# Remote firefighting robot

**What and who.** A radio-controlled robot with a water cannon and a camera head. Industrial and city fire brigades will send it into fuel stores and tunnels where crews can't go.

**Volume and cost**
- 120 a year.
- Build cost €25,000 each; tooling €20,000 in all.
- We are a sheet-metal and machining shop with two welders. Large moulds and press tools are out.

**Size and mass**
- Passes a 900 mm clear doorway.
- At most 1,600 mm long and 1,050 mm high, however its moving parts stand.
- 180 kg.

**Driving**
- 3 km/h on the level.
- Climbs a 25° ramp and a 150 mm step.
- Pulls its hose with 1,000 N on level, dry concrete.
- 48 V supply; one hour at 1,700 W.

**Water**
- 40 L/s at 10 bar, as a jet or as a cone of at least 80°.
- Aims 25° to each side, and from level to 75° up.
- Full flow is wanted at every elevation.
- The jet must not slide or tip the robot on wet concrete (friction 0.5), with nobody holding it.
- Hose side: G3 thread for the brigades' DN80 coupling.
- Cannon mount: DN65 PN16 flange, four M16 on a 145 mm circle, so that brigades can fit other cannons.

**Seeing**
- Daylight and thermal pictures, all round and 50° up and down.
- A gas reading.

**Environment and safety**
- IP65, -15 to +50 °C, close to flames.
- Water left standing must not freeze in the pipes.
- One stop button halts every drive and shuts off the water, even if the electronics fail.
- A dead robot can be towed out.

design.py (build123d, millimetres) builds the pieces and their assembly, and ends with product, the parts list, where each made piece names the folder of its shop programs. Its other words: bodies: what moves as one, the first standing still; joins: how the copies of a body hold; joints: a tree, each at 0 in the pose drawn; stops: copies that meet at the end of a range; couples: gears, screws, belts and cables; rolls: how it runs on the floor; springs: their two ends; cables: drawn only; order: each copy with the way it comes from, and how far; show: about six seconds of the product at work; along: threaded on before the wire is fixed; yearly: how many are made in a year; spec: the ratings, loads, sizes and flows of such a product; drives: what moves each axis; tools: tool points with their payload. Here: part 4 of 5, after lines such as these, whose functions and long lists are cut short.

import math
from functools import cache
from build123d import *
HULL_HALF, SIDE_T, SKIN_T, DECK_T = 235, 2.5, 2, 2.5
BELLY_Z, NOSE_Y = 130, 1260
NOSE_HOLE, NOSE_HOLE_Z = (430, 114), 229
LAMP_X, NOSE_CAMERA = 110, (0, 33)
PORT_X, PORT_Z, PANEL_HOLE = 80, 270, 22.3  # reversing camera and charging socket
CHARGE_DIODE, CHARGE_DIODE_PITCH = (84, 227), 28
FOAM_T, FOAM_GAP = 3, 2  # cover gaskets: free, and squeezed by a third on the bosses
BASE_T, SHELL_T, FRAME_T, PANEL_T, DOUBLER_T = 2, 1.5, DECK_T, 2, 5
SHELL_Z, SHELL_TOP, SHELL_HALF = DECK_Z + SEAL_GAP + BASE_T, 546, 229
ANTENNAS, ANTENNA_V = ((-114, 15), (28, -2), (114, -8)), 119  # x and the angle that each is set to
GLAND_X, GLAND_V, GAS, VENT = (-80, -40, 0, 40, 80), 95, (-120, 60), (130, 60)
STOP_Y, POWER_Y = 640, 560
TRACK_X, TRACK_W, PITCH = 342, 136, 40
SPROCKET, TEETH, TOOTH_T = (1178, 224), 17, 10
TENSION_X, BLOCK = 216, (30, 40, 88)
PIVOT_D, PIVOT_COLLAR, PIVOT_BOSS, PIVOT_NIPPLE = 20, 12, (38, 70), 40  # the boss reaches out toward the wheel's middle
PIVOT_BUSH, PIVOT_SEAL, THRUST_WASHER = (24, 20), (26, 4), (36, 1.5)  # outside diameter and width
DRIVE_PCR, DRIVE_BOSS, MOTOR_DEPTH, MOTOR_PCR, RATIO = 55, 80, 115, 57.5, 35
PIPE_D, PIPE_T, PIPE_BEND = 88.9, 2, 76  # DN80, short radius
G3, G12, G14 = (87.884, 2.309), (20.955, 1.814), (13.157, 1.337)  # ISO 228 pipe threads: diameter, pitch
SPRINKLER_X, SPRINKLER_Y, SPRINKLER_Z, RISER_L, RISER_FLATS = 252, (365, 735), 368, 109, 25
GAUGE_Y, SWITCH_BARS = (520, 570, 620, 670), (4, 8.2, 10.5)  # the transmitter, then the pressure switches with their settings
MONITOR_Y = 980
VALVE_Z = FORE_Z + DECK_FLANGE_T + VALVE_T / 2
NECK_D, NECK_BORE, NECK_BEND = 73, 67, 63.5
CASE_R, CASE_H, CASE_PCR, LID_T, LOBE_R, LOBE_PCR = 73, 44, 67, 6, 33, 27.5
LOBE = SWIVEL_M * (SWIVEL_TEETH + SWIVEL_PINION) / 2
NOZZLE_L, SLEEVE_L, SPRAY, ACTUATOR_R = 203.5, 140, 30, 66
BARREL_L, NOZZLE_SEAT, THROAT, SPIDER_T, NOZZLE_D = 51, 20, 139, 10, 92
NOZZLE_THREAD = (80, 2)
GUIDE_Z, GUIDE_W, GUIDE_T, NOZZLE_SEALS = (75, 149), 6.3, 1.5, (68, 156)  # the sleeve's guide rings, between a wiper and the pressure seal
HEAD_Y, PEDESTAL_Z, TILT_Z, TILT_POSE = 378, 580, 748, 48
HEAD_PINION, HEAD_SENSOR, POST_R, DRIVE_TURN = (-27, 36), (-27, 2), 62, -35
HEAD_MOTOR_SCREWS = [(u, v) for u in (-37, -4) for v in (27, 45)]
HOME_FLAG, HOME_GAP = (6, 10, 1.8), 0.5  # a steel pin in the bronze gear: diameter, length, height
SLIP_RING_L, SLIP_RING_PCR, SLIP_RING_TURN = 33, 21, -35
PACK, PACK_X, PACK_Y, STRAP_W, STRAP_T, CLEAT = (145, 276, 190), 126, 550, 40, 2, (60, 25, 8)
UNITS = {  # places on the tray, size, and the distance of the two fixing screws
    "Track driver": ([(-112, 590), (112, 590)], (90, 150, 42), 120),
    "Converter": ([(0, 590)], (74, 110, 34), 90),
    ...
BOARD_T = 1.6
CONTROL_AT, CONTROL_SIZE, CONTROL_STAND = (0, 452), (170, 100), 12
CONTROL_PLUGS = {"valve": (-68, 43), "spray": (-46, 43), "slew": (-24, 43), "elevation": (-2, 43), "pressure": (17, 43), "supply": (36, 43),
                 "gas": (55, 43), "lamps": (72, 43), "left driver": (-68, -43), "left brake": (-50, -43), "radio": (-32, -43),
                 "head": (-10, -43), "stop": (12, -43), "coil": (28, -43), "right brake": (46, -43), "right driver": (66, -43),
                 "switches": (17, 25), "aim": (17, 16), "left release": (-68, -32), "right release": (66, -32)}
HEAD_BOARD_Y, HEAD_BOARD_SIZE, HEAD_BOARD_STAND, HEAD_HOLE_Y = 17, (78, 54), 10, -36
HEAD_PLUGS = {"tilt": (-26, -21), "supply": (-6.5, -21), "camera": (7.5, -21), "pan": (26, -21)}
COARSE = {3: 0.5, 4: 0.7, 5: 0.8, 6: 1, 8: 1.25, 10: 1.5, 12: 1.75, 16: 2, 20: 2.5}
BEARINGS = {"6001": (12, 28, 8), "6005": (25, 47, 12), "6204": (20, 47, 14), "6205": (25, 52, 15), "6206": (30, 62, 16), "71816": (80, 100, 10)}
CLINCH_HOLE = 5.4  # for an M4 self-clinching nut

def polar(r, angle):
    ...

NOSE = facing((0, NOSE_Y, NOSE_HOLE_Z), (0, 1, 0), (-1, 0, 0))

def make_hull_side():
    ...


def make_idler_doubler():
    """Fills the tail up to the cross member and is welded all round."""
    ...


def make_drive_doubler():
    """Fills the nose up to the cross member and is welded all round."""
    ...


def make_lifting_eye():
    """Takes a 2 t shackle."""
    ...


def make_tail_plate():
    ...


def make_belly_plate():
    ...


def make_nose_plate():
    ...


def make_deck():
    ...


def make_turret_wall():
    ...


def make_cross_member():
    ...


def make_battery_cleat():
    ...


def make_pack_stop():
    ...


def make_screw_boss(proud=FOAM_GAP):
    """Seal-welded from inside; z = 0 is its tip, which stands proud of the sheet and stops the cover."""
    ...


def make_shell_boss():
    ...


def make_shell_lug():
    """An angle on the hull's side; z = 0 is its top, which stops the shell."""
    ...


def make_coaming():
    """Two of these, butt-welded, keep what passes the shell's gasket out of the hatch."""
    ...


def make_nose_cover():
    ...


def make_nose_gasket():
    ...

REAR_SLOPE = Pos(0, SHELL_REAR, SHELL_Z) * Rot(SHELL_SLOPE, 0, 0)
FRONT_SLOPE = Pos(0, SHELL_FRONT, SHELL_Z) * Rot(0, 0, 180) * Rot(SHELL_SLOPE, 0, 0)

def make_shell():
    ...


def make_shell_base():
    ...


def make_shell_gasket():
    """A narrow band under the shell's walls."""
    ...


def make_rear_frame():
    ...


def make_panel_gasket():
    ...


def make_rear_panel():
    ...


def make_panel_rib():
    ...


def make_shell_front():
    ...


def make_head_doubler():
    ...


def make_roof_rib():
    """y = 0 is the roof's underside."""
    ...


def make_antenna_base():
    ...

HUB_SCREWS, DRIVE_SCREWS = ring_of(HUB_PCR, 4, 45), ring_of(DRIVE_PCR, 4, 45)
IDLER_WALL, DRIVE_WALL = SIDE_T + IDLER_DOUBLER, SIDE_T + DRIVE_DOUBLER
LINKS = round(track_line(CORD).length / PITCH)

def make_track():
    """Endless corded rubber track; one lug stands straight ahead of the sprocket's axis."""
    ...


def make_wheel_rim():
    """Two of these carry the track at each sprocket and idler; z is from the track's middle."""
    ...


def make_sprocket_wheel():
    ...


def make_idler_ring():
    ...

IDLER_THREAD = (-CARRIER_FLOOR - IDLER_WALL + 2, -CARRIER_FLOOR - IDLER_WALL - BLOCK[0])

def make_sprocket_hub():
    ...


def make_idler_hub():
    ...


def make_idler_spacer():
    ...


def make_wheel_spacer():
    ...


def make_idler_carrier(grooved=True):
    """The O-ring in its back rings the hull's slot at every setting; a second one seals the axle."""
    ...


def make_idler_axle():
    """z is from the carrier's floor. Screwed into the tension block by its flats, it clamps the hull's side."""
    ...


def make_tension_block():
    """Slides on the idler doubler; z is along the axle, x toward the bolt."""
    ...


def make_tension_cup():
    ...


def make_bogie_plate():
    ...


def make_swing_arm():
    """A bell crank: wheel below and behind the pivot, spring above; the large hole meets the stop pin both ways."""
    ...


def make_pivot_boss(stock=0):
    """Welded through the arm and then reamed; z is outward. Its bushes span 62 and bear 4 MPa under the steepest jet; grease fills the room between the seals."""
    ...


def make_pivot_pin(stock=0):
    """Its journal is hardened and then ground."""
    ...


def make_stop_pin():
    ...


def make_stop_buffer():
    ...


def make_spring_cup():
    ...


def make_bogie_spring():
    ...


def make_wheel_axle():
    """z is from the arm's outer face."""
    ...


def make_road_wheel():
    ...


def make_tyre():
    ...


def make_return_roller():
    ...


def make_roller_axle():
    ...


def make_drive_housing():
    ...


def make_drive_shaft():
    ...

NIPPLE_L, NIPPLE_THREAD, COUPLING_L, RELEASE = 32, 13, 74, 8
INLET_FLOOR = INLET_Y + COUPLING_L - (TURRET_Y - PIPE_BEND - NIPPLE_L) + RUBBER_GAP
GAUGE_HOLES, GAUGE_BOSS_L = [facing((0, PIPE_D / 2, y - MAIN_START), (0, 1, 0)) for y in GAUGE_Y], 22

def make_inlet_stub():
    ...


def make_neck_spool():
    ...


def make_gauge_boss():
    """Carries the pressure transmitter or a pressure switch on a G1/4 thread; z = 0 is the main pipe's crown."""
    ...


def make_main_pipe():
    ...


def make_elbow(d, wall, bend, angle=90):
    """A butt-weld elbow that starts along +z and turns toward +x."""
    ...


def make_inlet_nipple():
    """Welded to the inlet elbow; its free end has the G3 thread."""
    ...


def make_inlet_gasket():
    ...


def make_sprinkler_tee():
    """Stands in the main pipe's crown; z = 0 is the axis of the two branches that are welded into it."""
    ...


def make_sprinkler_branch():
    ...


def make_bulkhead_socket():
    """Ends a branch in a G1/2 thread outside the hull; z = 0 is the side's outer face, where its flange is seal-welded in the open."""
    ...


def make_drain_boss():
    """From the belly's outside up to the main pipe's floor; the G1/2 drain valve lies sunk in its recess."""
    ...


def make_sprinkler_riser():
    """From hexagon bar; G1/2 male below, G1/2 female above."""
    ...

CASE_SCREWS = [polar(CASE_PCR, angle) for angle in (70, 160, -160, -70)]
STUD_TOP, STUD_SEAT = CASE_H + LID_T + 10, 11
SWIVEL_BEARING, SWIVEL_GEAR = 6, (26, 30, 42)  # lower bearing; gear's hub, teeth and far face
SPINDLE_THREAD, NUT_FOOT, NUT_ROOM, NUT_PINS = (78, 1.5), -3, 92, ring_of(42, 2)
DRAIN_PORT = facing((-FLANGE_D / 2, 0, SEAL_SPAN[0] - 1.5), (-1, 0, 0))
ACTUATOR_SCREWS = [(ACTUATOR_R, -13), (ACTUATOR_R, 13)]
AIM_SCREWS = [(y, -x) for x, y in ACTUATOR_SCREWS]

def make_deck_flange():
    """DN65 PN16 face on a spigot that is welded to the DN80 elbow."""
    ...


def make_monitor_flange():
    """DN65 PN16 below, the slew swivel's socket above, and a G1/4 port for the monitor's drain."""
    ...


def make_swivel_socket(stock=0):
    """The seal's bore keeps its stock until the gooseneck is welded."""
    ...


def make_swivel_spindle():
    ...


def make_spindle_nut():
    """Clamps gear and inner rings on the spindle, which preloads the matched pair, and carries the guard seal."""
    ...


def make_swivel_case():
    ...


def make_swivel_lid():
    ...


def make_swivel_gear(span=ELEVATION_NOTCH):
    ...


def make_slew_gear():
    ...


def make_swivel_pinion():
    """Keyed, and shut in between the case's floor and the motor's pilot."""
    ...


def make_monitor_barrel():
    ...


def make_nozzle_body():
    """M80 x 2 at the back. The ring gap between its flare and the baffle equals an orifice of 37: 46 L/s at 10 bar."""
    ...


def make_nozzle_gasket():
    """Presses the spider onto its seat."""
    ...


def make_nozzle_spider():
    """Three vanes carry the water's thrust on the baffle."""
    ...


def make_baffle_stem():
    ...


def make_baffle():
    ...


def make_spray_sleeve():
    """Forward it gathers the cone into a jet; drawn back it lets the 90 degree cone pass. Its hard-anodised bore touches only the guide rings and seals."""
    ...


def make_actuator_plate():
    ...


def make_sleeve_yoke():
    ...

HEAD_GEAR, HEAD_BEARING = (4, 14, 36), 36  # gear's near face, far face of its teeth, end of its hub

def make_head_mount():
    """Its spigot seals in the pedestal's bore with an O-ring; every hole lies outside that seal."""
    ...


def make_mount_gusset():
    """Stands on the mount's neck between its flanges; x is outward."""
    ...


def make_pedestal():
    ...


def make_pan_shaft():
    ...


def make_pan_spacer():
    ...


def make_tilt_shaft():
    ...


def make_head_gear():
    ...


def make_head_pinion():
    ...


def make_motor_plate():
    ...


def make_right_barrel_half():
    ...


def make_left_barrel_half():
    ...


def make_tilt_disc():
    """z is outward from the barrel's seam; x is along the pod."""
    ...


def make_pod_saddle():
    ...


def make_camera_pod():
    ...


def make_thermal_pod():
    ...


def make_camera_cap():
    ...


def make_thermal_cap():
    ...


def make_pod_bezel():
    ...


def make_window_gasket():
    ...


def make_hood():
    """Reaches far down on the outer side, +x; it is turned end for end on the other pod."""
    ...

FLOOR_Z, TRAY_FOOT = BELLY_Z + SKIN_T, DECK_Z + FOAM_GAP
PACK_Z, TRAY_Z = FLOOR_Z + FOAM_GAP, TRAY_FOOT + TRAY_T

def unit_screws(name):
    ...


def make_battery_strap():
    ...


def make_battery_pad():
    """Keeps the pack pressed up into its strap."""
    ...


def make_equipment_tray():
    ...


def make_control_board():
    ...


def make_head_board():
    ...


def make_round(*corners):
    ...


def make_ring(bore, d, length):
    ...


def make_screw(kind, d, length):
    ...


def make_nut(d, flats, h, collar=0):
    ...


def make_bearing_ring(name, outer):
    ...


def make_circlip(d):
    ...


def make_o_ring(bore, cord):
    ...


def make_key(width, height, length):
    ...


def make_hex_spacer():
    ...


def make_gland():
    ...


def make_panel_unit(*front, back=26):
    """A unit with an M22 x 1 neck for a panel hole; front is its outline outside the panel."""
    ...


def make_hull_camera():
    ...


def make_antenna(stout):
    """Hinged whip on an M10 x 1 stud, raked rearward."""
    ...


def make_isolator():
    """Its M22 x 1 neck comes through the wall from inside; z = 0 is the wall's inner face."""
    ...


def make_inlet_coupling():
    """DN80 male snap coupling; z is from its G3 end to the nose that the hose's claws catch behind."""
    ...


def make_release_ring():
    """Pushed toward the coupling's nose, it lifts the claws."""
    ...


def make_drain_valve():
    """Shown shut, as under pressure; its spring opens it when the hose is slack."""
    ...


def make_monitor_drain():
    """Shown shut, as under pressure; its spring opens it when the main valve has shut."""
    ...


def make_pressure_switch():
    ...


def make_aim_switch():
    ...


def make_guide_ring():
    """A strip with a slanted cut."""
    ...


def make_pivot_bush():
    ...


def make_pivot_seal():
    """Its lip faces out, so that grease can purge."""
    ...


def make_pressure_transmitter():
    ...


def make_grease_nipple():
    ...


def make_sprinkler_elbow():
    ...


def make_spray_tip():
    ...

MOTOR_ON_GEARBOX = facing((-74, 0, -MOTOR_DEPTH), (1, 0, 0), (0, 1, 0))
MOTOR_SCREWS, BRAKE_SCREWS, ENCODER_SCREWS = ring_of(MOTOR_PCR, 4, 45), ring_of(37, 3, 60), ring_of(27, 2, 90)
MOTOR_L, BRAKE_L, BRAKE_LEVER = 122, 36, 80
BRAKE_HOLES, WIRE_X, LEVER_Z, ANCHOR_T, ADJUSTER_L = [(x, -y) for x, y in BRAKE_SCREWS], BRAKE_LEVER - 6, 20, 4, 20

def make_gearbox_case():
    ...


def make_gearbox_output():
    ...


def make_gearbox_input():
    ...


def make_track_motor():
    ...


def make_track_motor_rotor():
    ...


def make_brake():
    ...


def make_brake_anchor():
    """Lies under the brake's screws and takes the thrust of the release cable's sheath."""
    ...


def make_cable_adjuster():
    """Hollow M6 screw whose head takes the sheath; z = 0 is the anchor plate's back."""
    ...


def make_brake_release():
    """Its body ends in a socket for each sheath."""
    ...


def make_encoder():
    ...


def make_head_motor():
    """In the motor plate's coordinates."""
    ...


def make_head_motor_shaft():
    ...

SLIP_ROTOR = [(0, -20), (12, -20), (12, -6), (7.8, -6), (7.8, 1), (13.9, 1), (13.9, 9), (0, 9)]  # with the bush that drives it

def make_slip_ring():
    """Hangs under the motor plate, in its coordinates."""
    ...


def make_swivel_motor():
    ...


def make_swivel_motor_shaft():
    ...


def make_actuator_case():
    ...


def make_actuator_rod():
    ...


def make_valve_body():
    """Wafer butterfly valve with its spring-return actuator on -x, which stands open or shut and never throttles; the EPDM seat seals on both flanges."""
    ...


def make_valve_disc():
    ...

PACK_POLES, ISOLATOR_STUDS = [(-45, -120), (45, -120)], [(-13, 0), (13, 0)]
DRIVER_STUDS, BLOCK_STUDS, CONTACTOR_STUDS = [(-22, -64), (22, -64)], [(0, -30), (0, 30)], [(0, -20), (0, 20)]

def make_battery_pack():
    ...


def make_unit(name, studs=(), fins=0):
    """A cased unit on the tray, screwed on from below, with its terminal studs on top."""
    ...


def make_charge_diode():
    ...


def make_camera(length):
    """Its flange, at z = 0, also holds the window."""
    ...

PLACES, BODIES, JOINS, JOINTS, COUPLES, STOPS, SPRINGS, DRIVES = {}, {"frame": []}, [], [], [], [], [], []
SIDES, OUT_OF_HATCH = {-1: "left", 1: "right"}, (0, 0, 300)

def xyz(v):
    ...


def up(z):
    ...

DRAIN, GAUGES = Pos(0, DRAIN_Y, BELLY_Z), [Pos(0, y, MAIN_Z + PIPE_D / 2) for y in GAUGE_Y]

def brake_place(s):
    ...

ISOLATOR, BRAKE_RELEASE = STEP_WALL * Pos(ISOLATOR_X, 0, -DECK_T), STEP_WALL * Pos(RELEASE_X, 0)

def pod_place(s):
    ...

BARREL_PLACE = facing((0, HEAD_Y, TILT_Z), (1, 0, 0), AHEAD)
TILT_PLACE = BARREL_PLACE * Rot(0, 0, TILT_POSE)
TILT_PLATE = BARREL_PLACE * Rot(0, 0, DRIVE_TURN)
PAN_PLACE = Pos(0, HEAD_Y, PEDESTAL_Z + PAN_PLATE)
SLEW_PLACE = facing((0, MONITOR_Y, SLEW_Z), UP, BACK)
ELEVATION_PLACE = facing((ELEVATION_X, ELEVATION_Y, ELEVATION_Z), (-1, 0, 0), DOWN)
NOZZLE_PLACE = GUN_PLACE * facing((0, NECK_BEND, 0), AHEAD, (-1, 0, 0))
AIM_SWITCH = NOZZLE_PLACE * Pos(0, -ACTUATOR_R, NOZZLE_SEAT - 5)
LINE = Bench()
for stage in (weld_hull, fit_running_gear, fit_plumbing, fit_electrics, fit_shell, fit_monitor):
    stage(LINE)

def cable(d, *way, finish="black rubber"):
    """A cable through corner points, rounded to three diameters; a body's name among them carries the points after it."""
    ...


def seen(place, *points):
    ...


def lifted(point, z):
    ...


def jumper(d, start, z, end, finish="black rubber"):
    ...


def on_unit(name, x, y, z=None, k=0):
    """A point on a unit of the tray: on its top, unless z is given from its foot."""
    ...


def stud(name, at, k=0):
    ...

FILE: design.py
def plug(name, z, shift=0):
    """From a plug of the control board straight up to z."""
    x, y = CONTROL_PLUGS[name]
    foot = Vector(CONTROL_AT[0] + x + shift, CONTROL_AT[1] + y, TRAY_FOOT + CONTROL_STAND + BOARD_T)
    return [foot, lifted(foot, z)]


def head_plug(name, z, shift=0):
    x, y = HEAD_PLUGS[name]
    foot = Vector(x + shift, HEAD_Y + HEAD_BOARD_Y + y, SHELL_TOP - SHELL_T + HEAD_BOARD_STAND + BOARD_T)
    return [foot, lifted(foot, z)]


def wire_power():
    red = "#c01818 rubber"
    (minus, left), (right, plus) = ([Vector(s * PACK_X + x, PACK_Y + y, PACK_Z + PACK[2] + 10) for x, y in PACK_POLES] for s in SIDES)
    fused, switched = stud("Main fuse", BLOCK_STUDS[0]), stud("Contactor", CONTACTOR_STUDS[1])
    for pole, y, at in zip((left, right), (560, 500), ISOLATOR_STUDS):  # the link between the packs runs through the isolator
        end = (ISOLATOR * Pos(*at, -42)).position
        cable(8, pole, lifted(pole, 361), (end.X, y, 361), (end.X, 760, 347), end, finish=red)
    jumper(8, plus, 472, stud("Main fuse", BLOCK_STUDS[1]), red)
    jumper(8, minus, 472, stud("Minus bar", BLOCK_STUDS[0]))
    jumper(8, fused, 500, stud("Contactor", CONTACTOR_STUDS[0]), red)
    for k, (bar, z) in enumerate((((0, 30), 482), ((0, 0), 505))):
        jumper(6, switched + Vector(6 * k - 3, 0, 0), 496, stud("Track driver", DRIVER_STUDS[1], k), red)
        jumper(6, stud("Minus bar", bar), z, stud("Track driver", DRIVER_STUDS[0], k))
    jumper(4, fused + Vector(-4, -4, 0), 458, on_unit("Branch fuses", 0, 4), red)
    cable(3, on_unit("Branch fuses", -16, 8), lifted(on_unit("Branch fuses", -16, 8), 456), (96, 420, 456), lifted(on_unit("Converter", 26, -44), 456), on_unit("Converter", 26, -44), finish=red)
    jumper(3, stud("Minus bar", (4, 34)), 456, on_unit("Converter", -26, -44))
    cable(6, *plug("supply", 466), lifted(on_unit("Converter", 8, -38), 466), on_unit("Converter", 8, -38))
    cable(4, (0, POWER_Y, SHELL_TOP - 34), (0, POWER_Y, 485), lifted(on_unit("Converter", -10, -42), 462), on_unit("Converter", -10, -42))
    cable(4, *plug("stop", 476), (0, STOP_Y, 476), (0, STOP_Y, SHELL_TOP - 40))
    cable(4, *plug("coil", 440), on_unit("Contactor", -22, 60, 37), on_unit("Contactor", -22, 35, 37))
    socket, (x, z) = Vector(PORT_X, 26, PORT_Z), CHARGE_DIODE
    cable(4, socket + Vector(4, 0, 0), socket + Vector(4, 24, 0), (x + 10, 50, z), (x + 10, 22, z), finish=red)
    cable(4, (x - 10, 22, z), (x - 10, 110, z), (180, 258, 290), (180, 258, TRAY_Z + 14), on_unit("Branch fuses", 24, 0, 14), finish=red)
    cable(4, socket + Vector(-4, 0, 0), socket + Vector(-4, 50, 0), (70, 190, 284), (minus.X, 310, 284), minus + Vector(0, -50, -4), minus + Vector(0, -9, -4))


def wire_chassis():
    for k, (s, side) in enumerate(SIDES.items()):
        x, (y, z) = s * (HULL_HALF - DRIVE_WALL - MOTOR_DEPTH), SPROCKET
        outlet, tail = lambda u: on_unit("Track driver", s * u, 75, 20, k), y - 74 - MOTOR_L
        cable(10, outlet(5), (s * 117, 712, outlet(0).Z), (s * 117, 712, 290), (x + s * 96, 780, z + 12), (x + s * 96, tail + 37, z + 12), (x + s * 61, tail + 37, z + 12),
              finish="#d8731a rubber")
        # The Bowden cable that lifts the brake by hand: its sheath from socket to socket, its wire on through the lever to the nipple
        stop, nipple, switch = seen(brake_place(s), (WIRE_X, 0, BRAKE_L + ANCHOR_T + ADJUSTER_L - 8), (WIRE_X, 0, LEVER_Z - 9), (50, 10 * s, LEVER_Z - 8))
        cable(5, *seen(BRAKE_RELEASE, (s * 4, 0, -18), (s * 4, 0, -56)), (stop.X, 785, 295), (stop.X, 785, z), stop)
        cable(1.5, stop, nipple, finish="stainless steel")
        cable(3, *plug(f"{side} release", 463), (s * 58, 640, 463), (s * 72, 693, 440), (s * 72, 693, 306), (s * 130, 850, 262), lifted(switch, 262), switch)
        cable(5, outlet(22), (s * 134, 705, outlet(0).Z), (s * 134, 705, z), (x, 760, z), (x, tail - BRAKE_L - ANCHOR_T - 22, z))
        cable(4, *plug(f"{side} brake", 470), (s * 52, 640, 470), (s * 80, 705, 440), (s * 80, 705, 300), (s * 90, 860, 266), (s * 90, 922, 266), (x, tail - 18, 294),
              (x, tail - 18, z + 44))
        cable(4, *plug(f"{side} driver", 434), on_unit("Track driver", 0, -110, 31, k), on_unit("Track driver", 0, -75, 31, k))
    lamp = Vector(LAMP_X, NOSE_Y - 18, NOSE_HOLE_Z)
    cable(4, *plug("lamps", 462), (98, 560, 462), (98, 700, 462), (98, 700, 345), (55, 790, 262), (55, lamp.Y, 262), lifted(lamp, 262), lamp + Vector(0, 0, 9))
    cable(4, lamp - Vector(9, 0, 0), lamp - Vector(2 * LAMP_X - 9, 0, 0))
    lens = (NOSE * Pos(*NOSE_CAMERA, FOAM_GAP + PANEL_T - 26)).position
    cable(3.5, lens, lens - Vector(0, 40, 0), (-55, 1120, lens.Z), (-55, 790, lens.Z), (-98, 700, 345), (-98, 700, 455), (-98, 400, 455),
          lifted(on_unit("Video transmitter", -24, -28), 455), on_unit("Video transmitter", -24, -28))
    for k, boss in enumerate(GAUGES):
        top, x = (boss * up(GAUGE_BOSS_L + 48)).position, 18 - 6 * k
        end = plug("switches", 447, 10 - 5 * k) if k else plug("pressure", 441)
        cable(4, top, lifted(top, 380 - 7 * k), (x, 700, 380 - 7 * k), (x, 700, end[1].Z), *end[::-1])
    cable(4, *plug("gas", 484), *seen(FRONT_SLOPE * Pos(*GAS), (0, 0, -50), (0, 0, SHELL_T - 26)))
    cable(4, *plug("radio", 448), lifted(on_unit("Data radio", 20, 10), 448), on_unit("Data radio", 20, 10))
    cable(3, *plug("radio", 441, -4), lifted(on_unit("Video transmitter", 24, -22), 441), on_unit("Video transmitter", 24, -22))
    cable(3.5, (-PORT_X, 26, PORT_Z), (-PORT_X, 120, PORT_Z), (-110, 262, 300), (-110, 262, 416), (-98, 330, 416), on_unit("Video transmitter", -32, -15, 13))
    ends = on_unit("Data radio", -20, 0), on_unit("Video transmitter", 0, -28), on_unit("Video transmitter", 12, -28)
    for (x, _), end in zip(ANTENNAS, ends):
        cable(3, *seen(REAR_SLOPE * Pos(x, ANTENNA_V), (0, 0, -2), (0, 0, -20)), *([(30, 250, 488)] if x > 100 else []), lifted(end, 470), end)


def wire_head():
    """The four leads to the head board lie in loops, so that they are plugged in with the head held above its mount."""
    hole, pan = Vector(0, HEAD_Y + HEAD_HOLE_Y, SHELL_TOP), lambda x, y, z: Vector(x, HEAD_Y + y, z)
    cable(5, *plug("head", 470), hole + Vector(6, -4, -30), hole + Vector(6, -4, 30), *head_plug("supply", 576)[::-1])
    can, sensor = [(40, 36, -14.5), (56, 36, -14.5)], [(*HEAD_SENSOR, -22), (*HEAD_SENSOR, -32)]
    cable(3.5, *seen(PAN_PLACE, *can), pan(60, -42, 594), pan(26, -50, 588), *head_plug("pan", 584)[::-1])
    cable(2.5, *seen(PAN_PLACE, *sensor), pan(-8, 52, 578), pan(36, 40, 576), *head_plug("pan", 574, -6)[::-1])

    def down_the_shaft(x, y):  # to the slip ring's rotor
        return ["pan", pan(x, y, TILT_Z - 38), *seen(PAN_PLACE, (x, y, SLIP_ROTOR[-1][1]))]

    def from_slip_ring(angle, reach):
        return seen(PAN_PLACE, *[(*polar(r, angle), 3 - SLIP_RING_L) for r in (11, reach)])

    cable(3.5, "pan", *seen(TILT_PLATE, can[0], (52, 36, -14.5)), *seen(BARREL_PLACE, (50, -30, -14)), *down_the_shaft(1, 3.5))
    cable(2.5, "pan", *seen(TILT_PLATE, *sensor), *seen(BARREL_PLACE, (-36, -10, -30)), *down_the_shaft(1, -4))
    cable(4, *from_slip_ring(-160, 58), pan(-54, 30, 574), pan(-26, 30, 572), *head_plug("tilt", 572)[::-1])
    cable(2, *from_slip_ring(-40, 20), pan(52, -28, 572), pan(24, -54, 572), *head_plug("camera", 572)[::-1])
    for s, inside, out, (x, y) in ((1, [(0, 0, -44), (0, 0, -60), (28, 0, -60), (28, 0, 0)], -11, (-3, 1.8)), (-1, [(0, 0, 39), (0, 0, 0)], -23, (-3, -1.8))):
        end = on_unit("Video transmitter", 8 * s - 12, -18)
        cable(3.5, "tilt", *seen(pod_place(s), *inside), *seen(TILT_PLACE, (0, 0, out), (0, -26, out)), *down_the_shaft(x, y))
        way = from_slip_ring(-98 + 4 * s, 36 + 3 * s)
        cable(3.5, *way, lifted(way[1], SHELL_TOP - 40), lifted(end, 470), end)


def wire_monitor():
    def outside(name, k):
        return [*plug(name, 464), *seen(FRONT_SLOPE * Pos(GLAND_X[k], GLAND_V), (0, 0, -34), (0, 0, 50))]

    socket = [(LOBE + 78, 14, CASE_H + LID_T + 22), (LOBE + 48, 14, CASE_H + LID_T + 22)]
    cable(6.5, *outside("valve", 4), (-144, 850, 440), (-144, MONITOR_Y - 20, 420), (-144, MONITOR_Y - 20, VALVE_Z + 34))
    cable(6.5, *outside("slew", 1), *seen(SLEW_PLACE, *socket))
    # The others hang in slack loops on their way to the gooseneck.
    cable(6.5, *outside("aim", 2), (-128, 858, 542), (-150, 922, 532), (-85, 940, 532), "slew", (-62, 1000, 492),
          "elevation", *seen(AIM_SWITCH, (60, 36, -110), (60, 0, -20), (20, 0, -20)))
    cable(6.5, *outside("elevation", 0), (95, 835, 425), (205, 850, 425), (200, 930, 440), "slew", (135, 1010, 420), (115, 1070, 365),
          *seen(ELEVATION_PLACE, (LOBE + 88, *socket[0][1:]), socket[1]))
    cable(6.5, *outside("spray", 3), (-140, 850, 530), (-165, 930, 520), (-95, 950, 520), "slew", (-70, 1000, 500),
          "elevation", *seen(NOZZLE_PLACE, (ACTUATOR_R, 0, NOZZLE_SEAT - 131), (ACTUATOR_R, 0, NOZZLE_SEAT - 101)))


for loom in (wire_power, wire_chassis, wire_head, wire_monitor):
    loom()

# ======================================================================== Parts list

STEEL, STAINLESS, SHAFT, ALU, ALU_SHEET = "mild steel S235", "stainless steel 304", "steel C45", "aluminium 6061-T6", "aluminium 5052-H32"
RED, GREY, BLACK, BRIGHT, ZINC, RUBBER = "#d8141c paint", "#ccd6d3 paint", "#222326 paint", "stainless steel", "zinc steel", "black rubber"
ANODISED, PLASTIC = "#26272b anodised", "black plastic"


def thread(size, start, end, male=False):
    """A thread between two points, or between two heights on the piece's axis."""
    d, pitch = size if isinstance(size, tuple) else (size, COARSE[size])
    start, end = (xyz(p) if hasattr(p, "__iter__") else [0, 0, p] for p in (start, end))
    return {"male": male, "d": d, "pitch": pitch, "from": start, "to": end}


def threads(d, points, start, end, place=Pos()):
    return [thread(d, (place * Pos(x, y, start)).position, (place * Pos(x, y, end)).position) for x, y in points]


MADE = {  # material, finish, and the pieces made of them
    ("structural steel S355", RED): "Hull side, Tail plate, Belly plate, Nose plate, Deck, Turret wall, Cross member, Rear frame, Idler doubler, Drive doubler, Lifting eye",
    (STEEL, RED): "Battery cleat, Pack stop, Screw boss, Shell boss, Shell lug, Coaming, Shell, Shell base, Shell front, Head doubler, Roof rib, Rear panel, Panel rib",
    (STEEL, ZINC): "Idler spacer, Wheel spacer, Pan spacer, Tension cup",
    (STAINLESS, RED): "Inlet stub, Inlet nipple, Deck flange, Neck spool, Swivel socket, Swivel spindle, Monitor barrel",
    (STAINLESS, BRIGHT): "Main pipe, Sprinkler tee, Sprinkler branch, Bulkhead socket, Sprinkler riser, Drain boss, Gauge boss, Nozzle spider, Baffle stem, Actuator plate, "
                         "Sleeve yoke, Tilt shaft",
    ("stainless steel 420", BRIGHT): "Pivot pin",
    (SHAFT, ZINC): "Idler axle, Stop pin, Wheel axle, Roller axle, Drive shaft",
    ("alloy steel 42CrMo4", ZINC): "Swivel gear, Slew gear, Swivel pinion, Head pinion",  # as sold, 30 HRC
    ("wear steel 450 HB", BLACK): "Sprocket wheel",
    ("spring steel", RED): "Bogie spring",
    ("phosphor bronze", "bronze"): "Head gear, Spindle nut",
    (ALU, RED): "Antenna base, Swivel case, Swivel lid",
    (ALU, ANODISED): "Wheel rim, Idler ring, Idler hub, Idler carrier, Bogie plate, Swing arm, Spring cup, Road wheel, Drive housing, Head mount, "
                     "Pivot boss, Mount gusset, Monitor flange, Nozzle body, Spray sleeve",
    (ALU, "aluminium"): "Tension block, Baffle, Motor plate, Brake anchor",
    (ALU, GREY): "Pedestal, Tilt disc, Pod saddle, Camera pod, Thermal pod, Camera cap, Thermal cap, Pod bezel",
    ("aluminium 7075-T6", ANODISED): "Sprocket hub, Pan shaft",
    ("aluminium A356", GREY): "Right barrel half, Left barrel half",
    (ALU_SHEET, GREY): "Hood",
    (ALU_SHEET, RED): "Nose cover",
    (ALU_SHEET, "aluminium"): "Equipment tray, Battery strap",
    ("acetal (POM)", PLASTIC): "Return roller",
    ("rubber CR", RUBBER): "Tyre, Stop buffer",
    ("rubber EPDM", RUBBER): "Inlet gasket, Nozzle gasket, Window gasket",
    ("foam", RUBBER): "Nose gasket, Shell gasket, Panel gasket, Battery pad",  # closed-cell EPDM
    ("FR4", "green plastic"): "Control board, Head board",
}
PLANNED = {  # threads between two made pieces, and the studs' seats
    "Inlet nipple": [thread(G3, NIPPLE_L, NIPPLE_THREAD, True)],
    "Swivel spindle": [thread(SPINDLE_THREAD, NUT_FOOT, SWIVEL_BEARING - 2, True)],
    "Spindle nut": [thread(SPINDLE_THREAD, NUT_FOOT, SWIVEL_BEARING)],
    "Sprinkler riser": [thread(G12, -13, -3.15, True), thread(G12, RISER_L, RISER_L - 14)],
    "Idler axle": [thread(20, *IDLER_THREAD[::-1], True)],
    "Tension block": [thread(20, 0, -BLOCK[0])],
    "Monitor flange": threads(6, CASE_SCREWS, 0, -STUD_SEAT) + threads(G14, [(0, 0)], 0, -13, DRAIN_PORT),
    "Swivel socket": threads(6, CASE_SCREWS, 0, -STUD_SEAT),
    "Monitor barrel": [thread(NOZZLE_THREAD, NOZZLE_SEAT + 18, NOZZLE_SEAT + 4, True)],
    "Nozzle body": [thread(NOZZLE_THREAD, NOZZLE_SEAT, NOZZLE_SEAT + 16)],
}
PANEL_NECK = [thread((22, 1), 0, -14, True)]
GEARBOX = "right-angle planetary gearbox 35:1, 90 frame, 25 mm hollow output"
MOTOR = "brushless motor 48 V 850 W 3000 rpm"
HEAD_MOTOR = "worm gear motor 24 V 6 W 7 rpm 2.5 N m with encoder, self-locking"
SWIVEL_MOTOR = "worm gear motor 24 V 30 W 4.3 rpm 20 N m with absolute encoder 0-10 V on its output, self-locking, IP66"
ACTUATOR = "linear actuator 24 V 10 W 300 N, 30 mm stroke, with limit switches, IP66"
VALVE = "wafer butterfly valve DN65 PN16, EPDM seat, with open/shut actuator 24 V 30 W 30 N m, 90 degrees, spring return damped in two stages (0.4 s and 4 s), two limit switches, IP67"
COUPLING = "male snap hose coupling DN80 with release ring, G3 female"
SLIP_RING = "capsule slip ring 22 mm, 18 ways 2 A, two video pairs"
BOUGHT = {  # name in the catalogue, material, finish, grams, threads
    "Track": (f"rubber track {TRACK_W} x {PITCH} x {LINKS}, flame-retardant, steel cords", "rubber CR", "#2b2f34 rubber", 128 * LINKS, []),
    "Pipe elbow": ("butt-weld elbow 90 DN80 short radius, 88.9 x 2", STAINLESS, RED, 520, []),
    "Neck elbow": ("butt-weld elbow 90 DN65 short radius, 73 x 3", STAINLESS, RED, 520, []),
    "Return bend": ("butt-weld return bend 180 DN65 short radius, 73 x 3", STAINLESS, RED, 1040, []),
    "Inlet coupling": (COUPLING, ALU, "aluminium", 330, [thread(G3, 0, INLET_FLOOR - 5)]),
    "Release ring": (COUPLING, ALU, "aluminium", 75, []),
    "Drain valve": ("automatic drain valve G1/2, open below 0.5 bar", STAINLESS, BRIGHT, 70, [thread(G12, 0, -11, True)]),
    "Monitor drain": ("automatic drain valve G1/4, open below 0.5 bar", STAINLESS, BRIGHT, 30, [thread(G14, 0, -11, True)]),
    "Pressure transmitter": ("pressure transmitter 16 bar G1/4 with captive seal, 24 V, 4-20 mA, IP67", STAINLESS, BRIGHT, 70, [thread(G14, 0, -11, True)]),
    "Pressure switch": ("pressure switch G1/4 with captive seal, normally closed, 24 V 4 A, IP67, set to {}, {} and {} bar".format(*SWITCH_BARS), STAINLESS, BRIGHT, 85,
                        [thread(G14, 0, -11, True)]),
    "Aim switch": ("inclination switch 24 V, two relay contacts 3 A that close above 35 and 45 degrees, IP67", ALU, BLACK, 70, threads(4, [(x, 0) for x, _ in AIM_SCREWS], 0, -10)),
    "Guide ring": (f"guide strip of carbon-filled PTFE {GUIDE_W} x {GUIDE_T}, cut for a bore of {NOZZLE_D}", "PTFE", PLASTIC, 6, []),
    "Grease nipple": ("grease nipple DIN 71412 A M6", STAINLESS, BRIGHT, 3, [thread(6, 0, -5, True)]),
    "Sprinkler elbow": ("compact elbow G1/2, male and female", STAINLESS, BRIGHT, 130, [thread(G12, 23, 9), thread(G12, (-15, 0, 0), (-26, 0, 0), True)]),
    "Spray tip": ("full-cone spray nozzle G1/2, 3 mm", STAINLESS, BRIGHT, 75, [thread(G12, 0, -11, True)]),
    "Cable bush": ("nylon cable bush 11 x 14 x 10", "PA6", PLASTIC, 0.7, []),
    "Gearbox case": (GEARBOX, ALU, "aluminium", 2600, threads(8, DRIVE_SCREWS, 0, -12) + threads(6, MOTOR_SCREWS, 0, 12, MOTOR_ON_GEARBOX)),
    "Gearbox output": (GEARBOX, SHAFT, "steel", 900, []),
    "Gearbox input": (GEARBOX, SHAFT, "steel", 300, []),
    "Track motor": (MOTOR, ALU, BLACK, 2500, threads(5, BRAKE_SCREWS, -MOTOR_L, 12 - MOTOR_L)),
    "Track motor rotor": (MOTOR, SHAFT, "steel", 1100, []),
    "Motor brake": ("spring-applied brake 24 V 12 W 4 N m with hand-release lever and its monitoring microswitch 3 A", STEEL, ZINC, 870,
                    threads(3, ENCODER_SCREWS, BRAKE_L, BRAKE_L - 9)),
    "Cable adjuster": ("Bowden cable adjuster M6 for a 5 mm sheath", "brass C360", "nickel", 5, [thread(6, 10, -6, True)]),
    "Cable nipple": ("Bowden cable nipple 6 x 7 for 1.5 mm wire", "brass C360", "nickel", 1.5, []),
    "Motor encoder": ("magnetic encoder 5 V 1024 lines with Hall tracks", "PA6-GF30", PLASTIC, 50, []),
    "Head gearmotor": (HEAD_MOTOR, "zinc", ZINC, 160, threads(3, HEAD_MOTOR_SCREWS, -3, -10)),
    "Head gearmotor shaft": (HEAD_MOTOR, SHAFT, "steel", 20, []),
    "Swivel gearmotor": (SWIVEL_MOTOR, ALU, "#3a2a2c paint", 850, []),
    "Swivel gearmotor shaft": (SWIVEL_MOTOR, SHAFT, "steel", 150, []),
    "Spray actuator": (ACTUATOR, ALU, BLACK, 280, threads(4, [(0, y) for _, y in ACTUATOR_SCREWS], 0, -10)),
    "Spray actuator rod": (ACTUATOR, STAINLESS, BRIGHT, 70, [thread(6, NOZZLE_L - SLEEVE_L - NOZZLE_SEAT, NOZZLE_L - SLEEVE_L - NOZZLE_SEAT - 14)]),
    "Valve body": (VALVE, "aluminium A356", "#2a3f8f paint", 2600, []),
    "Valve disc": (VALVE, "stainless steel 316", BRIGHT, 300, []),
    "Head home sensor": ("inductive sensor M5 x 0.5, 24 V, NPN, range 1.5 mm", STAINLESS, BRIGHT, 5, [thread((5, 0.5), 0, 22, True)]),
    "Slip ring": (SLIP_RING, "PA6-GF30", PLASTIC, 20, []),
    "Slip ring rotor": (SLIP_RING, "PA6-GF30", PLASTIC, 5, []),
    "Battery pack": ("LiFePO4 battery pack 24 V 40 Ah with protection board, thermistor and touch-proof plug-in poles", "ABS V0", "#24466e plastic", 8500, []),
    "Battery isolator": ("battery isolator switch 100 A 60 V with key, IP67", "PBT-GF30", "#b02020 plastic", 140, [thread((22, 1), 14, 0, True)]),
    "Brake release": ("twist-lock pull knob M22, 12 mm stroke, with sheath sockets for two Bowden cables, IP67", "PA6-GF30", PLASTIC, 90, PANEL_NECK),
    "Track driver": ("brushless motor driver 48 V 20 A, 45 A peak", ALU, BLACK, 600, None),
    "Converter": ("DC-DC converter 48 V to 24 V 10 A with enable input", ALU, "aluminium", 320, None),
    "Main fuse": ("fuse 80 A 80 V in holder", "PBT-GF30", "#b02020 plastic", 90, None),
    "Branch fuses": ("two-way fuse block 80 V, with fuses 10 A and 20 A", "PBT-GF30", PLASTIC, 55, None),

    "Minus bar": ("busbar block 150 A", "PBT-GF30", PLASTIC, 90, None),
    "Contactor": ("contactor 48 V 100 A with precharge, coil 24 V 4 W", "PBT-GF30", PLASTIC, 300, None),
    "Data radio": ("data radio 433 MHz 24 V 2 W", ALU, "#2a3f8f paint", 90, None),
    "Video transmitter": ("video transmitter, four inputs, two antennas, 24 V 8 W", ALU, BLACK, 170, None),
    "Charge diode": ("blocking diode module 100 V 30 A, insulated base", "PBT-GF30", PLASTIC, 25, threads(4, [(s * CHARGE_DIODE_PITCH / 2, 0) for s in (-1, 1)], 0, -9)),
    "Reversing camera": ("flush-mount camera M22, 1 W, IP67", ALU, "#2c2c30 plastic", 35, PANEL_NECK),
    "Nose camera": ("flush-mount camera M22, 120 degree lens, 1 W, IP67", ALU, "#2c2c30 plastic", 35, PANEL_NECK),
    "Charging socket": ("charging socket M22, 2 poles, 20 A, with sealing cap", "PA6-GF30", "#d8141c plastic", 25, PANEL_NECK),
    "Lamp": ("LED work lamp 24 V 10 W, M22 stem, IP67", ALU, "#f4f1dc plastic", 170, PANEL_NECK),
    "Stop button": ("emergency stop switch 22 mm, normally closed, IP65", "PA6-GF30", "#c81010 plastic", 55, PANEL_NECK),
    "Power button": ("latching push switch 22 mm, IP67", STAINLESS, BRIGHT, 30, PANEL_NECK),
    "Gas detector": ("gas detector head CO, H2S, NH3, O2, RS-485, 24 V 1 W, with splash guard", STAINLESS, BRIGHT, 260, PANEL_NECK),
    "Panel nut": ("panel nut M22 x 1", "brass C360", "nickel", 5, [thread((22, 1), 0, 4)]),
    "Sensor nut M5": ("sensor lock nut M5 x 0.5", STAINLESS, BRIGHT, 0.5, [thread((5, 0.5), 0, 2.5)]),
    "Breather": ("membrane vent M16 x 1.5, IP67", "PA6", PLASTIC, 4, [thread((16, 1.5), 0, -8, True)]),
    "Bilge drain": ("breather drain M16 x 1.5, IP66", "brass C360", "nickel", 16, [thread((16, 1.5), 0, -8, True)]),
    "Bonded seal": ("bonded seal washer M10", STEEL, ZINC, 1.3, []),
    "Gland nut": ("gland lock nut M16 x 1.5", "brass C360", "nickel", 5, [thread((16, 1.5), 0, 5)]),
    "Data antenna": ("hinged whip antenna 433 MHz, M10 stud", "brass C360", "#2a2226 plastic", 30, [thread((10, 1), 0, -18, True)]),
    "Video antenna": ("hinged whip antenna 1.4 GHz, M10 stud", "brass C360", "#2a2226 plastic", 22, [thread((10, 1), 0, -18, True)]),
    "Zoom camera": ("30x zoom camera module with RS-485 port (Pelco-D), 4 W", ALU, BLACK, 280, []),
    "Thermal imager": ("thermal camera core 384 x 288, 2 W", ALU, BLACK, 120, []),
    "Camera window": ("toughened glass disc 50 x 5", "glass", "clear", 25, []),
    "Thermal window": ("germanium window 50 x 5", "glass", "#30283a plastic", 52, []),
    "Pivot bush": ("plain bush ISO 2795 20 x 24 x 20", "sintered bronze", "bronze", 19, []),
    "Pivot seal": ("lip seal 20 x 26 x 4", "rubber NBR", RUBBER, 2, []),
    "Thrust washer": ("thrust washer 20 x 36 x 1.5, PTFE-lined bronze", "phosphor bronze", "bronze", 8, []),
    "Washer M5": ("large washer ISO 7093 M5", STAINLESS, BRIGHT, 1.5, []),
    "Washer M16": ("small washer ISO 7092 M16, 300 HV", SHAFT, ZINC, 8, []),
    "Washer M20": ("small washer ISO 7092 M20, 300 HV", SHAFT, ZINC, 13, []),
    "End washer": ("large washer ISO 7093 M12", STEEL, ZINC, 22, []),
    "Hex spacer": ("hex spacer M4 x 36, male and female", STAINLESS, BRIGHT, 11, [thread(4, 0, 10), thread(4, HEAD_BEARING, HEAD_BEARING + 7, True)]),
    "Hood spacer": ("round spacer 3.2 x 8 x 10", ALU, "aluminium", 1, []),
    "Key 8x7x40": ("parallel key DIN 6885 A 8 x 7 x 40", SHAFT, "steel", 17, []),
    "Key 6x4x14": ("parallel key DIN 6885 low form 6 x 4 x 14", SHAFT, "steel", 2, []),
    "Shaft seal 38": ("double-lip shaft seal 38 x 62 x 7", "rubber NBR", RUBBER, 18, []),
    "Shaft seal 32": ("double-lip shaft seal 32 x 47 x 7", "rubber NBR", RUBBER, 9, []),
}
LISTED = {"Cap screw": "ISO4762", "Button screw": "ISO7380", "Red screw": "ISO7380", "Grey screw": "ISO7380", "Countersunk screw": "ISO10642", "Set screw": "ISO4026",
          "Hex bolt": "ISO4017", "Stud": "ROD", "Lock nut": "ISO7040", "Thin nut": "ISO4035", "Standoff": "STANDOFF", "Clinch nut": "CLINCH", "Dowel": "ISO2338", "O-ring": "ORING"}


def parts_list():
    pieces = {name: {"folder": name.lower().replace(" ", "_"), "material": material, "finish": finish}
              for (material, finish), names in MADE.items() for name in names.split(", ")}
    for name, planned in PLANNED.items():
        pieces[name]["threads"] = planned
    for name, (bought, material, finish, grams, tapped_holes) in BOUGHT.items():
        tapped_holes = threads(4, unit_screws(name), 0, 9) if name in UNITS else tapped_holes
        pieces[name] = {"bought": bought, "material": material, "finish": finish, "grams": grams, **({"threads": tapped_holes} if tapped_holes else {})}
    for name in PLACES:
        kind, _, size = name.rpartition(" ")
        if kind in LISTED:
            pieces[name] = {"bought": f"{LISTED[kind]} {size}"}
            if kind == "O-ring":
                pieces[name].update(material="rubber NBR", finish=RUBBER)  # low-temperature grade; it bears grease and water
            else:
                pieces[name].update(material=STAINLESS, finish={"Red screw": RED, "Grey screw": GREY}.get(kind, BRIGHT))
        elif kind == "Circlip":
            pieces[name] = {"bought": f"circlip DIN 471 {size}", "material": "stainless spring steel 301", "finish": "blackened steel", "flexible": True}
        elif kind.startswith("Bearing"):
            size = kind.split()[1]
            wet = size.startswith("7")
            name_sold = "stainless angular contact ball bearing {} AC, of a pair matched for preload," if wet else "ball bearing {}-2RS"
            sold = f"BEARING {size}" if BEARINGS[size][0] <= 25 else (name_sold + " {} x {} x {}").format(size, *BEARINGS[size])
            pieces[name] = {"bought": sold, "material": "stainless steel 420" if wet else "bearing steel 100Cr6", "finish": "steel"}
    pieces["Guide ring"]["flexible"] = True
    pieces["Home flag"] = {"bought": "ISO2338 {}x{}".format(*HOME_FLAG), "material": SHAFT, "finish": "steel"}
    pieces["Cable gland"] = {"bought": "GLAND M16", "finish": "nickel"}
    return pieces


def copies(name, piece):
    return [place * piece for place in PLACES[name]]


if __name__ == "__main__":
    assembly = Compound(children=[
        *copies("Belly plate", make_belly_plate()),  # Belly plate
        *copies("Tail plate", make_tail_plate()),  # Tail plate
        *copies("Nose plate", make_nose_plate()),  # Nose plate
        *copies("Screw boss", make_screw_boss()),  # Screw boss
        *copies("Hull side", make_hull_side()),  # Hull side
        *copies("Idler doubler", make_idler_doubler()),  # Idler doubler
        *copies("Drive doubler", make_drive_doubler()),  # Drive doubler
        *copies("Lifting eye", make_lifting_eye()),  # Lifting eye
        *copies("Battery cleat", make_battery_cleat()),  # Battery cleat
        *copies("Pack stop", make_pack_stop()),  # Pack stop
        *copies("Turret wall", make_turret_wall()),  # Turret wall
        *copies("Main pipe", make_main_pipe()),  # Main pipe
        *copies("Sprinkler tee", make_sprinkler_tee()),  # Sprinkler tee
        *copies("Drain boss", make_drain_boss()),  # Drain boss
        *copies("Deck", make_deck()),  # Deck
        *copies("Coaming", make_coaming()),  # Coaming
        *copies("Shell boss", make_shell_boss()),  # Shell boss
        *copies("Shell lug", make_shell_lug()),  # Shell lug
        *copies("Bulkhead socket", make_bulkhead_socket()),  # Bulkhead socket
        *copies("Cross member", make_cross_member()),  # Cross member
        *copies("Inlet stub", make_inlet_stub()),  # Inlet stub
        *copies("Deck flange", make_deck_flange()),  # Deck flange
        *copies("Inlet nipple", make_inlet_nipple()),  # Inlet nipple
        *copies("Brake anchor", make_brake_anchor()),  # Brake anchor
        *copies("Drive housing", make_drive_housing()),  # Drive housing
        *copies("Drive shaft", make_drive_shaft()),  # Drive shaft
        *copies("Sprocket hub", make_sprocket_hub()),  # Sprocket hub
        *copies("Wheel rim", make_wheel_rim()),  # Wheel rim
        *copies("Sprocket wheel", make_sprocket_wheel()),  # Sprocket wheel
        *copies("Tension block", make_tension_block()),  # Tension block
        *copies("Idler carrier", make_idler_carrier()),  # Idler carrier
        *copies("Idler axle", make_idler_axle()),  # Idler axle
        *copies("Tension cup", make_tension_cup()),  # Tension cup
        *copies("Idler hub", make_idler_hub()),  # Idler hub
        *copies("Idler spacer", make_idler_spacer()),  # Idler spacer
        *copies("Idler ring", make_idler_ring()),  # Idler ring
        *copies("Bogie plate", make_bogie_plate()),  # Bogie plate
        *copies("Pivot pin", make_pivot_pin()),  # Pivot pin
        *copies("Stop pin", make_stop_pin()),  # Stop pin
        *copies("Roller axle", make_roller_axle()),  # Roller axle
        *copies("Stop buffer", make_stop_buffer()),  # Stop buffer
        *copies("Swing arm", make_swing_arm()),  # Swing arm
        *copies("Pivot boss", make_pivot_boss()),  # Pivot boss
        *copies("Spring cup", make_spring_cup()),  # Spring cup
        *copies("Wheel axle", make_wheel_axle()),  # Wheel axle
        *copies("Bogie spring", make_bogie_spring()),  # Bogie spring
        *copies("Road wheel", make_road_wheel()),  # Road wheel
        *copies("Tyre", make_tyre()),  # Tyre
        *copies("Wheel spacer", make_wheel_spacer()),  # Wheel spacer
        *copies("Return roller", make_return_roller()),  # Return roller
        *copies("Sprinkler branch", make_sprinkler_branch()),  # Sprinkler branch
        *copies("Sprinkler riser", make_sprinkler_riser()),  # Sprinkler riser
        *copies("Inlet gasket", make_inlet_gasket()),  # Inlet gasket
        *copies("Battery pad", make_battery_pad()),  # Battery pad
        *copies("Battery strap", make_battery_strap()),  # Battery strap
        *copies("Equipment tray", make_equipment_tray()),  # Equipment tray
        *copies("Control board", make_control_board()),  # Control board
        *copies("Nose cover", make_nose_cover()),  # Nose cover
        *copies("Nose gasket", make_nose_gasket()),  # Nose gasket
        *copies("Shell base", make_shell_base()),  # Shell base
        *copies("Shell", make_shell()),  # Shell
        *copies("Rear frame", make_rear_frame()),  # Rear frame
        *copies("Shell front", make_shell_front()),  # Shell front
        *copies("Head doubler", make_head_doubler()),  # Head doubler
        *copies("Roof rib", make_roof_rib()),  # Roof rib
        *copies("Head board", make_head_board()),  # Head board
        *copies("Head mount", make_head_mount()),  # Head mount
        *copies("Mount gusset", make_mount_gusset()),  # Mount gusset
        *copies("Shell gasket", make_shell_gasket()),  # Shell gasket
        *copies("Right barrel half", make_right_barrel_half()),  # Right barrel half
        *copies("Left barrel half", make_left_barrel_half()),  # Left barrel half
        *copies("Tilt shaft", make_tilt_shaft()),  # Tilt shaft
        *copies("Head gear", make_head_gear()),  # Head gear
        *copies("Motor plate", make_motor_plate()),  # Motor plate
        *copies("Head pinion", make_head_pinion()),  # Head pinion
        *copies("Tilt disc", make_tilt_disc()),  # Tilt disc
        *copies("Pan shaft", make_pan_shaft()),  # Pan shaft
        *copies("Pedestal", make_pedestal()),  # Pedestal
        *copies("Pan spacer", make_pan_spacer()),  # Pan spacer
        *copies("Camera pod", make_camera_pod()),  # Camera pod
        *copies("Pod saddle", make_pod_saddle()),  # Pod saddle
        *copies("Pod bezel", make_pod_bezel()),  # Pod bezel
        *copies("Window gasket", make_window_gasket()),  # Window gasket
        *copies("Camera cap", make_camera_cap()),  # Camera cap
        *copies("Hood", make_hood()),  # Hood
        *copies("Thermal pod", make_thermal_pod()),  # Thermal pod
        *copies("Thermal cap", make_thermal_cap()),  # Thermal cap
        *copies("Rear panel", make_rear_panel()),  # Rear panel
        *copies("Panel rib", make_panel_rib()),  # Panel rib
        *copies("Antenna base", make_antenna_base()),  # Antenna base
        *copies("Panel gasket", make_panel_gasket()),  # Panel gasket
        *copies("Monitor flange", make_monitor_flange()),  # Monitor flange
        *copies("Swivel spindle", make_swivel_spindle()),  # Swivel spindle
        *copies("Neck spool", make_neck_spool()),  # Neck spool
        *copies("Gauge boss", make_gauge_boss()),  # Gauge boss
        *copies("Swivel socket", make_swivel_socket()),  # Swivel socket
        *copies("Swivel lid", make_swivel_lid()),  # Swivel lid
        *copies("Swivel gear", make_swivel_gear()),  # Swivel gear
        *copies("Slew gear", make_slew_gear()),  # Slew gear
        *copies("Spindle nut", make_spindle_nut()),  # Spindle nut
        *copies("Swivel case", make_swivel_case()),  # Swivel case
        *copies("Swivel pinion", make_swivel_pinion()),  # Swivel pinion
        *copies("Monitor barrel", make_monitor_barrel()),  # Monitor barrel
        *copies("Actuator plate", make_actuator_plate()),  # Actuator plate
        *copies("Nozzle spider", make_nozzle_spider()),  # Nozzle spider
        *copies("Baffle stem", make_baffle_stem()),  # Baffle stem
        *copies("Nozzle body", make_nozzle_body()),  # Nozzle body
        *copies("Nozzle gasket", make_nozzle_gasket()),  # Nozzle gasket
        *copies("Baffle", make_baffle()),  # Baffle
        *copies("Spray sleeve", make_spray_sleeve()),  # Spray sleeve
        *copies("Sleeve yoke", make_sleeve_yoke()),  # Sleeve yoke
        *copies("Pipe elbow", make_elbow(PIPE_D, PIPE_T, PIPE_BEND)),  # Pipe elbow
        *copies("Gearbox case", make_gearbox_case()),  # Gearbox case
        *copies("Gearbox output", make_gearbox_output()),  # Gearbox output
        *copies("Gearbox input", make_gearbox_input()),  # Gearbox input
        *copies("Track motor", make_track_motor()),  # Track motor
        *copies("Track motor rotor", make_track_motor_rotor()),  # Track motor rotor
        *copies("Motor brake", make_brake()),  # Motor brake
        *copies("Motor encoder", make_encoder()),  # Motor encoder
        *copies("End washer", make_ring(13, 37, 3)),  # End washer
        *copies("Bonded seal", make_ring(10.7, 16, 1.5)),  # Bonded seal
        *copies("Pivot bush", make_pivot_bush()),  # Pivot bush
        *copies("Pivot seal", make_pivot_seal()),  # Pivot seal
        *copies("Thrust washer", make_ring(PIVOT_D + 0.2, *THRUST_WASHER)),  # Thrust washer
        *copies("Cable adjuster", make_cable_adjuster()),  # Cable adjuster
        *copies("Cable nipple", make_ring(1.5, 6, 7)),  # Cable nipple
        *copies("Track", make_track()),  # Track
        *copies("Sprinkler elbow", make_sprinkler_elbow()),  # Sprinkler elbow
        *copies("Spray tip", make_spray_tip()),  # Spray tip
        *copies("Inlet coupling", make_inlet_coupling()),  # Inlet coupling
        *copies("Release ring", make_release_ring()),  # Release ring
        *copies("Drain valve", make_drain_valve()),  # Drain valve
        *copies("Bilge drain", make_round((8, -8), (16, -8), (16, 0), (22, 0), (22, 4, 1.5), (0, 4), (0, 2), (8, 2))),  # Bilge drain
        *copies("Reversing camera", make_hull_camera()),  # Reversing camera
        *copies("Nose camera", make_hull_camera()),  # Nose camera
        *copies("Panel nut", make_nut(22, 27, 4)),  # Panel nut
        *copies("Charging socket", make_panel_unit((25, 0), (25, 3, 1), (0, 3))),  # Charging socket
        *copies("Charge diode", make_charge_diode()),  # Charge diode
        *copies("Battery pack", make_battery_pack()),  # Battery pack
        *copies("Battery isolator", make_isolator()),  # Battery isolator
        *copies("Brake release", make_brake_release()),  # Brake release
        *copies("Track driver", make_unit("Track driver", DRIVER_STUDS, 7)),  # Track driver
        *copies("Converter", make_unit("Converter", fins=6)),  # Converter
        *copies("Main fuse", make_unit("Main fuse", BLOCK_STUDS)),  # Main fuse
        *copies("Branch fuses", make_unit("Branch fuses")),  # Branch fuses
        *copies("Minus bar", make_unit("Minus bar", [*BLOCK_STUDS, (0, 0)])),  # Minus bar
        *copies("Contactor", make_unit("Contactor", CONTACTOR_STUDS)),  # Contactor
        *copies("Data radio", make_unit("Data radio")),  # Data radio
        *copies("Video transmitter", make_unit("Video transmitter", fins=5)),  # Video transmitter
        *copies("Lamp", make_panel_unit((50, 0), (72, 10), (72, 28, 2), (62, 28), (40, 31), (0, 32))),  # Lamp
        *copies("Stop button", make_panel_unit((30, 0), (30, 8), (22, 8), (22, 16), (40, 18), (40, 24), (30, 29), (0, 30), back=40)),  # Stop button
        *copies("Power button", make_panel_unit((26, 0), (26, 2, 0.8), (17, 2), (17, 3.5), (0, 3.5), back=34)),  # Power button
        *copies("Gas detector", make_panel_unit((44, 0), (44, 22), (38, 22), (38, 28), (50, 28), (50, 50, 4), (0, 50))),  # Gas detector
        *copies("Cable gland", make_gland()),  # Cable gland
        *copies("Breather", make_round((8, -8), (16, -8), (16, 0), (21, 0), (21, 8, 2), (0, 8), (0, 3), (8, 3))),  # Breather
        *copies("Gland nut", make_nut(16, 19, 5)),  # Gland nut
        *copies("Head gearmotor", make_head_motor()),  # Head gearmotor
        *copies("Head gearmotor shaft", make_head_motor_shaft()),  # Head gearmotor shaft
        *copies("Head home sensor", make_round((0, 0), (5, 0), (5, 22), (4, 22), (4, 25), (0, 25))),  # Head home sensor
        *copies("Home flag", make_round((0, 0), (HOME_FLAG[0], 0, 0.6), (*HOME_FLAG[:2], 0.6), (0, HOME_FLAG[1]))),  # Home flag
        *copies("Slip ring", make_slip_ring()),  # Slip ring
        *copies("Slip ring rotor", make_round(*SLIP_ROTOR)),  # Slip ring rotor
        *copies("Hex spacer", make_hex_spacer()),  # Hex spacer
        *copies("Cable bush", make_ring(11, 13.9, 10)),  # Cable bush
        *copies("Camera window", make_round((0, 0), (50, 0), (50, 5), (0, 5))),  # Camera window
        *copies("Zoom camera", make_camera(125)),  # Zoom camera
        *copies("Hood spacer", make_ring(3.2, 8, 10)),  # Hood spacer
        *copies("Thermal window", make_round((0, 0), (50, 0), (50, 5), (0, 5))),  # Thermal window
        *copies("Thermal imager", make_camera(42)),  # Thermal imager
        *copies("Data antenna", make_antenna(True)),  # Data antenna
        *copies("Video antenna", make_antenna(False)),  # Video antenna
        *copies("Valve body", make_valve_body()),  # Valve body
        *copies("Valve disc", make_valve_disc()),  # Valve disc
        *copies("Neck elbow", make_elbow(NECK_D, 3, NECK_BEND)),  # Neck elbow
        *copies("Return bend", make_elbow(NECK_D, 3, NECK_BEND, 180)),  # Return bend
        *copies("Swivel gearmotor", make_swivel_motor()),  # Swivel gearmotor
        *copies("Swivel gearmotor shaft", make_swivel_motor_shaft()),  # Swivel gearmotor shaft
        *copies("Pressure transmitter", make_pressure_transmitter()),  # Pressure transmitter
        *copies("Pressure switch", make_pressure_switch()),  # Pressure switch
        *copies("Aim switch", make_aim_switch()),  # Aim switch
        *copies("Monitor drain", make_monitor_drain()),  # Monitor drain
        *copies("Guide ring", make_guide_ring()),  # Guide ring
        *copies("Grease nipple", make_grease_nipple()),  # Grease nipple
        *copies("Spray actuator", make_actuator_case()),  # Spray actuator
        *copies("Spray actuator rod", make_actuator_rod()),  # Spray actuator rod
        *copies("Bearing 6001 inner ring", make_bearing_ring("6001", False)),  # Bearing 6001 inner ring
        *copies("Bearing 6001 outer ring", make_bearing_ring("6001", True)),  # Bearing 6001 outer ring
        *copies("Bearing 6005 inner ring", make_bearing_ring("6005", False)),  # Bearing 6005 inner ring
        *copies("Bearing 6005 outer ring", make_bearing_ring("6005", True)),  # Bearing 6005 outer ring
        *copies("Bearing 6204 inner ring", make_bearing_ring("6204", False)),  # Bearing 6204 inner ring
        *copies("Bearing 6204 outer ring", make_bearing_ring("6204", True)),  # Bearing 6204 outer ring
        *copies("Bearing 6205 inner ring", make_bearing_ring("6205", False)),  # Bearing 6205 inner ring
        *copies("Bearing 6205 outer ring", make_bearing_ring("6205", True)),  # Bearing 6205 outer ring
        *copies("Bearing 6206 inner ring", make_bearing_ring("6206", False)),  # Bearing 6206 inner ring
        *copies("Bearing 6206 outer ring", make_bearing_ring("6206", True)),  # Bearing 6206 outer ring
        *copies("Bearing 71816 inner ring", make_bearing_ring("71816", False)),  # Bearing 71816 inner ring
        *copies("Bearing 71816 outer ring", make_bearing_ring("71816", True)),  # Bearing 71816 outer ring
        *copies("Button screw M3x20", make_screw("Button screw", 3, 20)),  # Button screw M3x20
        *copies("Button screw M3x6", make_screw("Button screw", 3, 6)),  # Button screw M3x6
        *copies("Button screw M3x8", make_screw("Button screw", 3, 8)),  # Button screw M3x8
        *copies("Button screw M4x10", make_screw("Button screw", 4, 10)),  # Button screw M4x10
        *copies("Button screw M5x10", make_screw("Button screw", 5, 10)),  # Button screw M5x10
        *copies("Button screw M6x8", make_screw("Button screw", 6, 8)),  # Button screw M6x8
        *copies("Cap screw M3x12", make_screw("Cap screw", 3, 12)),  # Cap screw M3x12
        *copies("Cap screw M3x8", make_screw("Cap screw", 3, 8)),  # Cap screw M3x8
        *copies("Cap screw M4x10", make_screw("Cap screw", 4, 10)),  # Cap screw M4x10
        *copies("Cap screw M4x12", make_screw("Cap screw", 4, 12)),  # Cap screw M4x12
        *copies("Cap screw M4x25", make_screw("Cap screw", 4, 25)),  # Cap screw M4x25
        *copies("Cap screw M5x12", make_screw("Cap screw", 5, 12)),  # Cap screw M5x12
        *copies("Cap screw M5x16", make_screw("Cap screw", 5, 16)),  # Cap screw M5x16
        *copies("Cap screw M5x50", make_screw("Cap screw", 5, 50)),  # Cap screw M5x50
        *copies("Cap screw M5x55", make_screw("Cap screw", 5, 55)),  # Cap screw M5x55
        *copies("Cap screw M6x16", make_screw("Cap screw", 6, 16)),  # Cap screw M6x16
        *copies("Cap screw M6x20", make_screw("Cap screw", 6, 20)),  # Cap screw M6x20
        *copies("Cap screw M8x20", make_screw("Cap screw", 8, 20)),  # Cap screw M8x20
        *copies("Cap screw M8x25", make_screw("Cap screw", 8, 25)),  # Cap screw M8x25
        *copies("Cap screw M8x30", make_screw("Cap screw", 8, 30)),  # Cap screw M8x30
        *copies("Cap screw M8x60", make_screw("Cap screw", 8, 60)),  # Cap screw M8x60
        *copies("Cap screw M16x90", make_screw("Cap screw", 16, 90)),  # Cap screw M16x90
        *copies("Circlip 12", make_circlip(12)),  # Circlip 12
        *copies("Circlip 20", make_circlip(20)),  # Circlip 20
        *copies("Circlip 25", make_circlip(25)),  # Circlip 25
        *copies("Circlip 30", make_circlip(30)),  # Circlip 30
        *copies("Clinch nut M4", make_round((4, -0.9), (CLINCH_HOLE, -0.9), (CLINCH_HOLE, 0), (7.9, 0), (7.9, 2), (4, 2))),  # Clinch nut M4
        *copies("Countersunk screw M3x10", make_screw("Countersunk screw", 3, 10)),  # Countersunk screw M3x10
        *copies("Countersunk screw M4x10", make_screw("Countersunk screw", 4, 10)),  # Countersunk screw M4x10
        *copies("Dowel 4x14", make_round((0, 0), (4, 0, 0.4), (4, 14, 0.4), (0, 14))),  # Dowel 4x14
        *copies("Grey screw M5x14", make_screw("Button screw", 5, 14)),  # Grey screw M5x14
        *copies("Hex bolt M10x50", make_screw("Hex bolt", 10, 50)),  # Hex bolt M10x50
        *copies("Hex bolt M12x25", make_screw("Hex bolt", 12, 25)),  # Hex bolt M12x25
        *copies("Hex bolt M12x30", make_screw("Hex bolt", 12, 30)),  # Hex bolt M12x30
        *copies("Hex bolt M5x12", make_screw("Hex bolt", 5, 12)),  # Hex bolt M5x12
        *copies("Key 6x4x14", make_key(6, 4, 14)),  # Key 6x4x14
        *copies("Key 8x7x40", make_key(8, 7, 40)),  # Key 8x7x40
        *copies("Lock nut M6", make_nut(6, 10, 5.2, 1.8)),  # Lock nut M6
        *copies("Lock nut M12", make_nut(12, 18, 10.8, 3.6)),  # Lock nut M12
        *copies("Lock nut M16", make_nut(16, 24, 14.8, 4.8)),  # Lock nut M16
        *copies("Lock nut M20", make_nut(20, 30, 18, 6)),  # Lock nut M20
        *copies("O-ring 20x2", make_o_ring(20, 2)),  # O-ring 20x2
        *copies("O-ring 71x2.5", make_o_ring(71, 2.5)),  # O-ring 71x2.5
        *copies("O-ring 81x2.5", make_o_ring(81, 2.5)),  # O-ring 81x2.5
        *copies("O-ring 87x2.5", make_o_ring(87, 2.5)),  # O-ring 87x2.5
        *copies("O-ring 100x4", make_o_ring(100, 4)),  # O-ring 100x4
        *copies("O-ring 141x2.5", make_o_ring(141, 2.5)),  # O-ring 141x2.5
